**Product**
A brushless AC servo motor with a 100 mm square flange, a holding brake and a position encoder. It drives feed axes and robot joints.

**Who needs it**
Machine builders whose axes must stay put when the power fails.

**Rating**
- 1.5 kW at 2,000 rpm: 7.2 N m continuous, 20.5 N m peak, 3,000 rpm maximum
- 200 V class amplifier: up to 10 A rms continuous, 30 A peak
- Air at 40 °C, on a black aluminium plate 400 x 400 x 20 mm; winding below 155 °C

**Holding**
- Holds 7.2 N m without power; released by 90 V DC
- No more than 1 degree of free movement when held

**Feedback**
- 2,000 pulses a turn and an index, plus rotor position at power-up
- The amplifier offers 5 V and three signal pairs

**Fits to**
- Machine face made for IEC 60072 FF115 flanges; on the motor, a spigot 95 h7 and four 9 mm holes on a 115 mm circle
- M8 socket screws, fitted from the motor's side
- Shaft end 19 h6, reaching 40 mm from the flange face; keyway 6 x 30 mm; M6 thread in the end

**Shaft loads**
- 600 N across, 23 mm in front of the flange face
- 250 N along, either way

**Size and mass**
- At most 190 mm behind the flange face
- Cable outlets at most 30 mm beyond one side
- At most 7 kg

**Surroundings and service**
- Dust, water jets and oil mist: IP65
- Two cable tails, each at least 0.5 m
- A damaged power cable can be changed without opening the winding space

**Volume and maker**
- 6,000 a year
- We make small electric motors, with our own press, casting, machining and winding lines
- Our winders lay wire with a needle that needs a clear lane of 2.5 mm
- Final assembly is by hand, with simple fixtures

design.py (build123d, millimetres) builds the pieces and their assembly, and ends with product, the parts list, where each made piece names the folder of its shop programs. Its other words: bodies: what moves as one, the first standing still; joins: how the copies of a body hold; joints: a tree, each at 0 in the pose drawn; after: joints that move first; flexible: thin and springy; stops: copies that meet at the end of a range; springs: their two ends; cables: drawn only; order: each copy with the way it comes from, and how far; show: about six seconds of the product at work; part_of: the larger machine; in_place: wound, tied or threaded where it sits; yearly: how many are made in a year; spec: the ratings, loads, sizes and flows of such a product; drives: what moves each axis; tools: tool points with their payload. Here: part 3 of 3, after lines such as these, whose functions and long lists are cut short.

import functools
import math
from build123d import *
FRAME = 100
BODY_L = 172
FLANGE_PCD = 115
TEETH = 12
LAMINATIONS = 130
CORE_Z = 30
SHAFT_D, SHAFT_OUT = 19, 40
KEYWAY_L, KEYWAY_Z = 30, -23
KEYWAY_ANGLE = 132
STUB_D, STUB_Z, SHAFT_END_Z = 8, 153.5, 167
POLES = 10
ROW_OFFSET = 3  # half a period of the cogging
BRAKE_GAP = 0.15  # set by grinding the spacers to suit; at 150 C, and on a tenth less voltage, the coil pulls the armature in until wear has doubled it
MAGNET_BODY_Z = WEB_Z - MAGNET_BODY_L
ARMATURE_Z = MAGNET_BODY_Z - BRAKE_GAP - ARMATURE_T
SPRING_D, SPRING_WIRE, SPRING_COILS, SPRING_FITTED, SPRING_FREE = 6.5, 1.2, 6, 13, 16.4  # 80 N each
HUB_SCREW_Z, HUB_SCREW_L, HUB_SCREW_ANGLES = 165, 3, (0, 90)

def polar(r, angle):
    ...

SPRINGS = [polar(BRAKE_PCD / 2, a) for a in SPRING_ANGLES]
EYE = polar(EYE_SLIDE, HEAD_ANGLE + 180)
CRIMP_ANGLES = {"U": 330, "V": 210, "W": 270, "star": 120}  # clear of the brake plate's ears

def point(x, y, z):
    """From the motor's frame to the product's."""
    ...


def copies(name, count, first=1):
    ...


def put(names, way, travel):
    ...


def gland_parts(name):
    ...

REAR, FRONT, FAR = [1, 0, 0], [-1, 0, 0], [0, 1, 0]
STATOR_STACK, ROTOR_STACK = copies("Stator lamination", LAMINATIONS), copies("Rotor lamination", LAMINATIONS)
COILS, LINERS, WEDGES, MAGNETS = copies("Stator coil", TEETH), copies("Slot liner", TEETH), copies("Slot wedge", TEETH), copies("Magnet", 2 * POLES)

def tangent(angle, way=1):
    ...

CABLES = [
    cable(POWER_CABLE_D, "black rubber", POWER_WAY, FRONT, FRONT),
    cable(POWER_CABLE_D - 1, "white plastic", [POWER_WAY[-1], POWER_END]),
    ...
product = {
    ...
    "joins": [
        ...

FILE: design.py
        *[[liner, STATOR_STACK[0], "glue"] for liner in LINERS],  # the winding's varnish bonds liners, wedges, insulators, crimps and sleeves
        *[[wedge, liner, "glue"] for wedge, liner in zip(WEDGES, LINERS)],
        ["End insulator-1", STATOR_STACK[0], "glue"],
        ["End insulator-2", STATOR_STACK[-1], "glue"],
        *[[coil, f"End insulator-{k}", "tie"] for coil in COILS for k in (1, 2)],
        *[[f"Crimp sleeve-{k}", other, "glue"] for k, a in enumerate(CRIMP_ANGLES.values(), 1) for other in (f"Crimp terminal-{k}", COILS[a * TEETH // 360])],
        ["Balance plate-1", "Shaft-1", "press"],
        ["Balance plate-2", "Shaft-1", "press"],
        [ROTOR_STACK[0], "Balance plate-1", "glue"],  # the band's resin bonds both plates to the core
        [ROTOR_STACK[-1], "Balance plate-2", "glue"],
        *[[ROTOR_STACK[LAMINATIONS // 4 * k], "Shaft-1", "glue"] for k in (1, 3)],  # retaining compound fills the whole bore and the tab's play
        *[[magnet, ROTOR_STACK[LAMINATIONS // 4 * (1 + 2 * (k // POLES))], "glue"] for k, magnet in enumerate(MAGNETS)],
        *[["Magnet band-1", magnet, "tie"] for magnet in MAGNETS],
        ["Front bearing inner ring-1", "Shaft-1", "press"],
        ["Rear bearing inner ring-1", "Shaft-1", "press"],
        ["Shaft seal-1", "Front bracket-1", "press"],  # its rubber rim is 0.2 larger than it is drawn
        ["Shaft circlip-1", "Shaft-1", "snap"],
        ["Bearing circlip-1", "Shaft-1", "snap"],
        ["Brake coil-1", "Brake bobbin-1", "linked"],
        ["Brake bobbin-1", "Magnet body-1", "glue"],  # potted
        ["Dust shield-1", "Magnet body-1", "glue"],
        ["Earth hole cover-1", "Brake housing-1", "glue"],  # epoxy, all round the hole
        ["Brake guard ring-1", "Brake plate-1", "glue"],  # epoxy on its lobes, against rattling; the spacers and the armature keep it captive
        ["Code disc-1", "Encoder hub-1", "glue"],  # elastic
        *[[screw, "Encoder hub-1", "glue"] for screw in copies("Hub screw", 2)],  # thread locker, here and on the screws of brake and retainer
        *[[screw, "Magnet body-1", "glue"] for screw in copies("Brake screw", 3) + copies("Brake mounting screw", 3)],
        *[[screw, "Bearing plate-1", "glue"] for screw in copies("Retainer screw", 3)],
        *[[dowel, "Bearing plate-1", "press"] for dowel in copies("Board dowel", 2)],
        ["Power socket-1", "Cap gasket-1", "press"],
        ["Power plug-1", "Power socket-1", "press"],  # its contacts grip, and the cap keeps it in
        ["Optical head-1", "Encoder board-1", "solder"],
        ["Encoder socket-1", "Encoder board-1", "solder"],
        ["Encoder plug-1", "Encoder socket-1", "press"],  # its contacts grip, and a latch locks it
    ],
    "joints": [
        {"name": "brake", "type": "slide", "on": "frame", "moves": "armature", "at": point(0, 0, ARMATURE_Z), "axis": REAR, "range": [0, BRAKE_GAP]},
        {"name": "shaft", "type": "hinge", "on": "frame", "moves": "rotor", "at": point(0, 0, 0), "axis": REAR, "after": {"brake": BRAKE_GAP}},
    ],
    "stops": [
        {"joint": "brake", "at": 0, "between": ["Armature-1", "Friction disc-1"]},
        {"joint": "brake", "at": BRAKE_GAP, "between": ["Armature-1", "Magnet body-1"]},
    ],
    "springs": [{"copy": f"Brake spring-{k + 1}", "from": ["frame", point(x, y, MAGNET_BODY_Z - BRAKE_GAP + SPRING_FITTED)], "to": ["armature", point(x, y, MAGNET_BODY_Z - BRAKE_GAP)]}
                for k, (x, y) in enumerate(SPRINGS)],
    "drives": [
        # with magnets at 115 C: 7.5 N m at 8.6 A and 20.8 at 25.5 A; 3000 rpm at most. Rated at 2000 rpm in air of 40 C, on a black aluminium plate 400 x 400 x 20,
        # where its 185 W of heat bring the winding to 130 C, the shell to 105 and the encoder to 100
        {"joint": "shaft", "by": ["Stator coil-1", "Magnet-1"], "rated": 7.2, "peak": 20.5, "speed": 18000, "brake": True},
    ],
    "tools": [{"on": "Shaft-1", "at": point(0, 0, KEYWAY_Z), "payload_kg": 60}],
    # Supplies, all from the amplifier, which is not part of the motor:
    #   three phases, 200 V class, 8.6 A rated and 25.5 A peak: power cable, cores U V W of 1.25 mm2, by the power plug to the leads of the star winding
    #   protective earth: power cable, green-yellow core, to the lug and its own screw on the brake housing
    #   brake, 90 V DC 0.22 A, from a rectifier on the 200 V, through a relay with a varistor: power cable, yellow pair, by the power plug to the brake coil's leads
    #   encoder, 5 V 0.35 A: encoder cable, to plug ways 8 and 7, fused on the board; the board's RS-422 driver sends A, B, Z on three pairs to the amplifier's receivers
    # The fuses and the winding's overload protection are the amplifier's.
    # Stop: the amplifier's stop button cuts the phases and drops the relay; the springs then close the brake.
    "cables": CABLES,
    "order": [
        *[{"group": f"{name} joint", "steps": [{"put": [f"Crimp terminal-{k}"]}, put(f"Crimp sleeve-{k}", tangent(a, -1), 15)]} for k, (name, a) in enumerate(CRIMP_ANGLES.items(), 1)],
        {"group": "stator core", "steps": [
            {"put": STATOR_STACK[:1]},
            *[put(lamination, REAR, 2) for lamination in STATOR_STACK[1:]],
            put(LINERS, REAR, 70),
            put("End insulator-1", FRONT, 5),
            put("End insulator-2", REAR, 5),
            {"put": COILS, "in_place": "wound"},
            put(WEDGES, REAR, 80),
            *[put(f"@{name} joint", REAR, 5) for name in CRIMP_ANGLES],
        ]},
        {"group": "stator", "steps": [{"put": ["Stator shell-1"]}, put("@stator core", REAR, 85), put("Core pin-1", REAR, 30)]},
        {"group": "brake coil", "steps": [{"put": ["Brake bobbin-1"]}, {"put": ["Brake coil-1"], "in_place": "wound"}]},
        {"group": "guarded plate", "steps": [{"put": ["Brake plate-1"]}, put("Brake guard ring-1", REAR, 5)]},
        {"group": "brake", "steps": [
            {"put": ["Magnet body-1"]},
            put("Dust shield-1", REAR, 5),
            put("@brake coil", FRONT, 16),
            put(copies("Brake spring", 6), FRONT, 15),
            put(copies("Brake spacer", 3), FRONT, 5),
            put("Armature-1", FRONT, 12),
            put("Friction disc-1", FRONT, 6),
            put("@guarded plate", FRONT, 7),
            put(copies("Brake screw", 3), FRONT, 22),
        ]},
        {"group": "rear plate", "steps": [{"put": ["Bearing plate-1"]}, put(copies("Board dowel", 2), REAR, 6)]},
        {"group": "housing", "steps": [{"put": ["Brake housing-1"]}, put("Earth hole cover-1", REAR, 15)]},
        {"group": "rotor", "steps": [
            {"put": ["Shaft-1"]},
            put("Balance plate-1", REAR, 145),
            *[put(lamination, REAR, SHAFT_END_Z - CORE_Z + 2) for lamination in ROTOR_STACK],
            put("Balance plate-2", REAR, 75),
            *[put(magnet, [0, *polar(1, KEYWAY_ANGLE + (k + 0.5) * 360 / POLES + (0.5 - k // POLES) * ROW_OFFSET)], 10) for k, magnet in enumerate(MAGNETS)],
            {"put": ["Magnet band-1"], "in_place": "wound"},
            put("Hub key-1", [0, *polar(1, KEYWAY_ANGLE)], 25),
            put("Brake hub-1", REAR, 70),
            put("Shaft circlip-1", REAR, 55),
            put(["Front bearing outer ring-1", "Front bearing inner ring-1"], FRONT, 65),
            put("@brake", REAR, 62),  # with its coil fed, so that the free disc finds the hub's teeth
            put(["Rear bearing outer ring-1", "Rear bearing inner ring-1"], REAR, 30),  # by its inner ring, with the shaft's output end on the anvil
            put("Bearing circlip-1", REAR, 18),
            put("@rear plate", REAR, 48),
            put(copies("Brake mounting screw", 3), REAR, 35),
            put("Bearing retainer-1", REAR, 18),
            put(copies("Retainer screw", 3), REAR, 25),
        ]},
        {"group": "code wheel", "steps": [
            {"put": ["Encoder hub-1"]},
            put("Code disc-1", REAR, 13),
            *[put(f"Hub screw-{k}", [0, *polar(1, KEYWAY_ANGLE + a)], 5) for k, a in enumerate(HUB_SCREW_ANGLES, 1)],
        ]},
        {"group": "encoder", "steps": [
            {"put": ["Encoder board-1"]},
            put("Optical head-1", FRONT, 5),
            put("Encoder socket-1", REAR, 5),
            {"put": ["@code wheel"], "path": [[0, *EYE], [-18, 0, 0]]},
        ]},
        {"put": ["Front bracket-1"]},
        put("Wave washer-1", REAR, 30),
        put("O-ring-1", REAR, 10),
        put("@stator", REAR, 20),
        put("O-ring-2", REAR, 10),
        put("@housing", REAR, 15),
        put("O-ring-3", REAR, 10),
        put("@rotor", REAR, 170),  # between centres, which hold it true against the magnets' pull; the brake's leads are led out of the window before the plate seats
        put(copies("Tie bolt", 4), REAR, 160),
        put("Shaft seal-1", FRONT, 48),
        put("@encoder", REAR, 18),
        put(copies("Encoder screw", 3), REAR, 16),  # the hub's screws are tightened after these
        put("Encoder plug-1", FAR, 30),
        put("Cover O-ring-1", REAR, 28),
        put("Rear cover-1", REAR, 28),  # it slides along the encoder cable, with the gland slack
        put(copies("Cover screw", 4), REAR, 40),
        put(gland_parts("Encoder gland"), FAR, 12),
        put("Earth lug-1", FAR, 5),
        put("Earth washer-1", FAR, 8),
        put("Earth screw-1", FAR, 15),
        put("Cap gasket-1", FAR, 14),
        put("Power socket-1", FAR, 12),  # the leads' contacts are clicked into it outside
        put("Power plug-1", FAR, 10),
        {"group": "outlet", "steps": [{"put": ["Outlet cap-1"]}, put(gland_parts("Power gland"), FRONT, 10)]},
        put("@outlet", FAR, 20),
        put(copies("Cap screw", 2), FAR, 35),
    ],
    "part_of": "machine or robot axis, with its amplifier",
    "show": [
        {"move": {"brake": BRAKE_GAP}, "seconds": 0.4},
        {"move": {"shaft": 90}, "seconds": 0.8},
        {"move": {"shaft": -90}, "seconds": 1},
        {"move": {"shaft": 1080}, "seconds": 2.4},
        {"move": {"shaft": 720}, "seconds": 1},
        {"move": {"brake": 0}, "seconds": 0.4},
    ],
    "spec": {
        "size": [SHAFT_OUT + BODY_L, None, FRAME],
        "grams": 5800,
        "mates": [["Front bracket-1", f"PCD {FLANGE_PCD}"], ["Shaft-1", "M6"]],
        "volts": 200,
        "watts": 1500,
        "loads": [{"on": "Shaft-1", "newtons": 600, "way": [0, 0, -1], "at": point(0, 0, KEYWAY_Z)}, {"on": "Shaft-1", "newtons": 250, "way": REAR}, {"joint": "shaft", "newton_metres": 20.5}],
    },
}
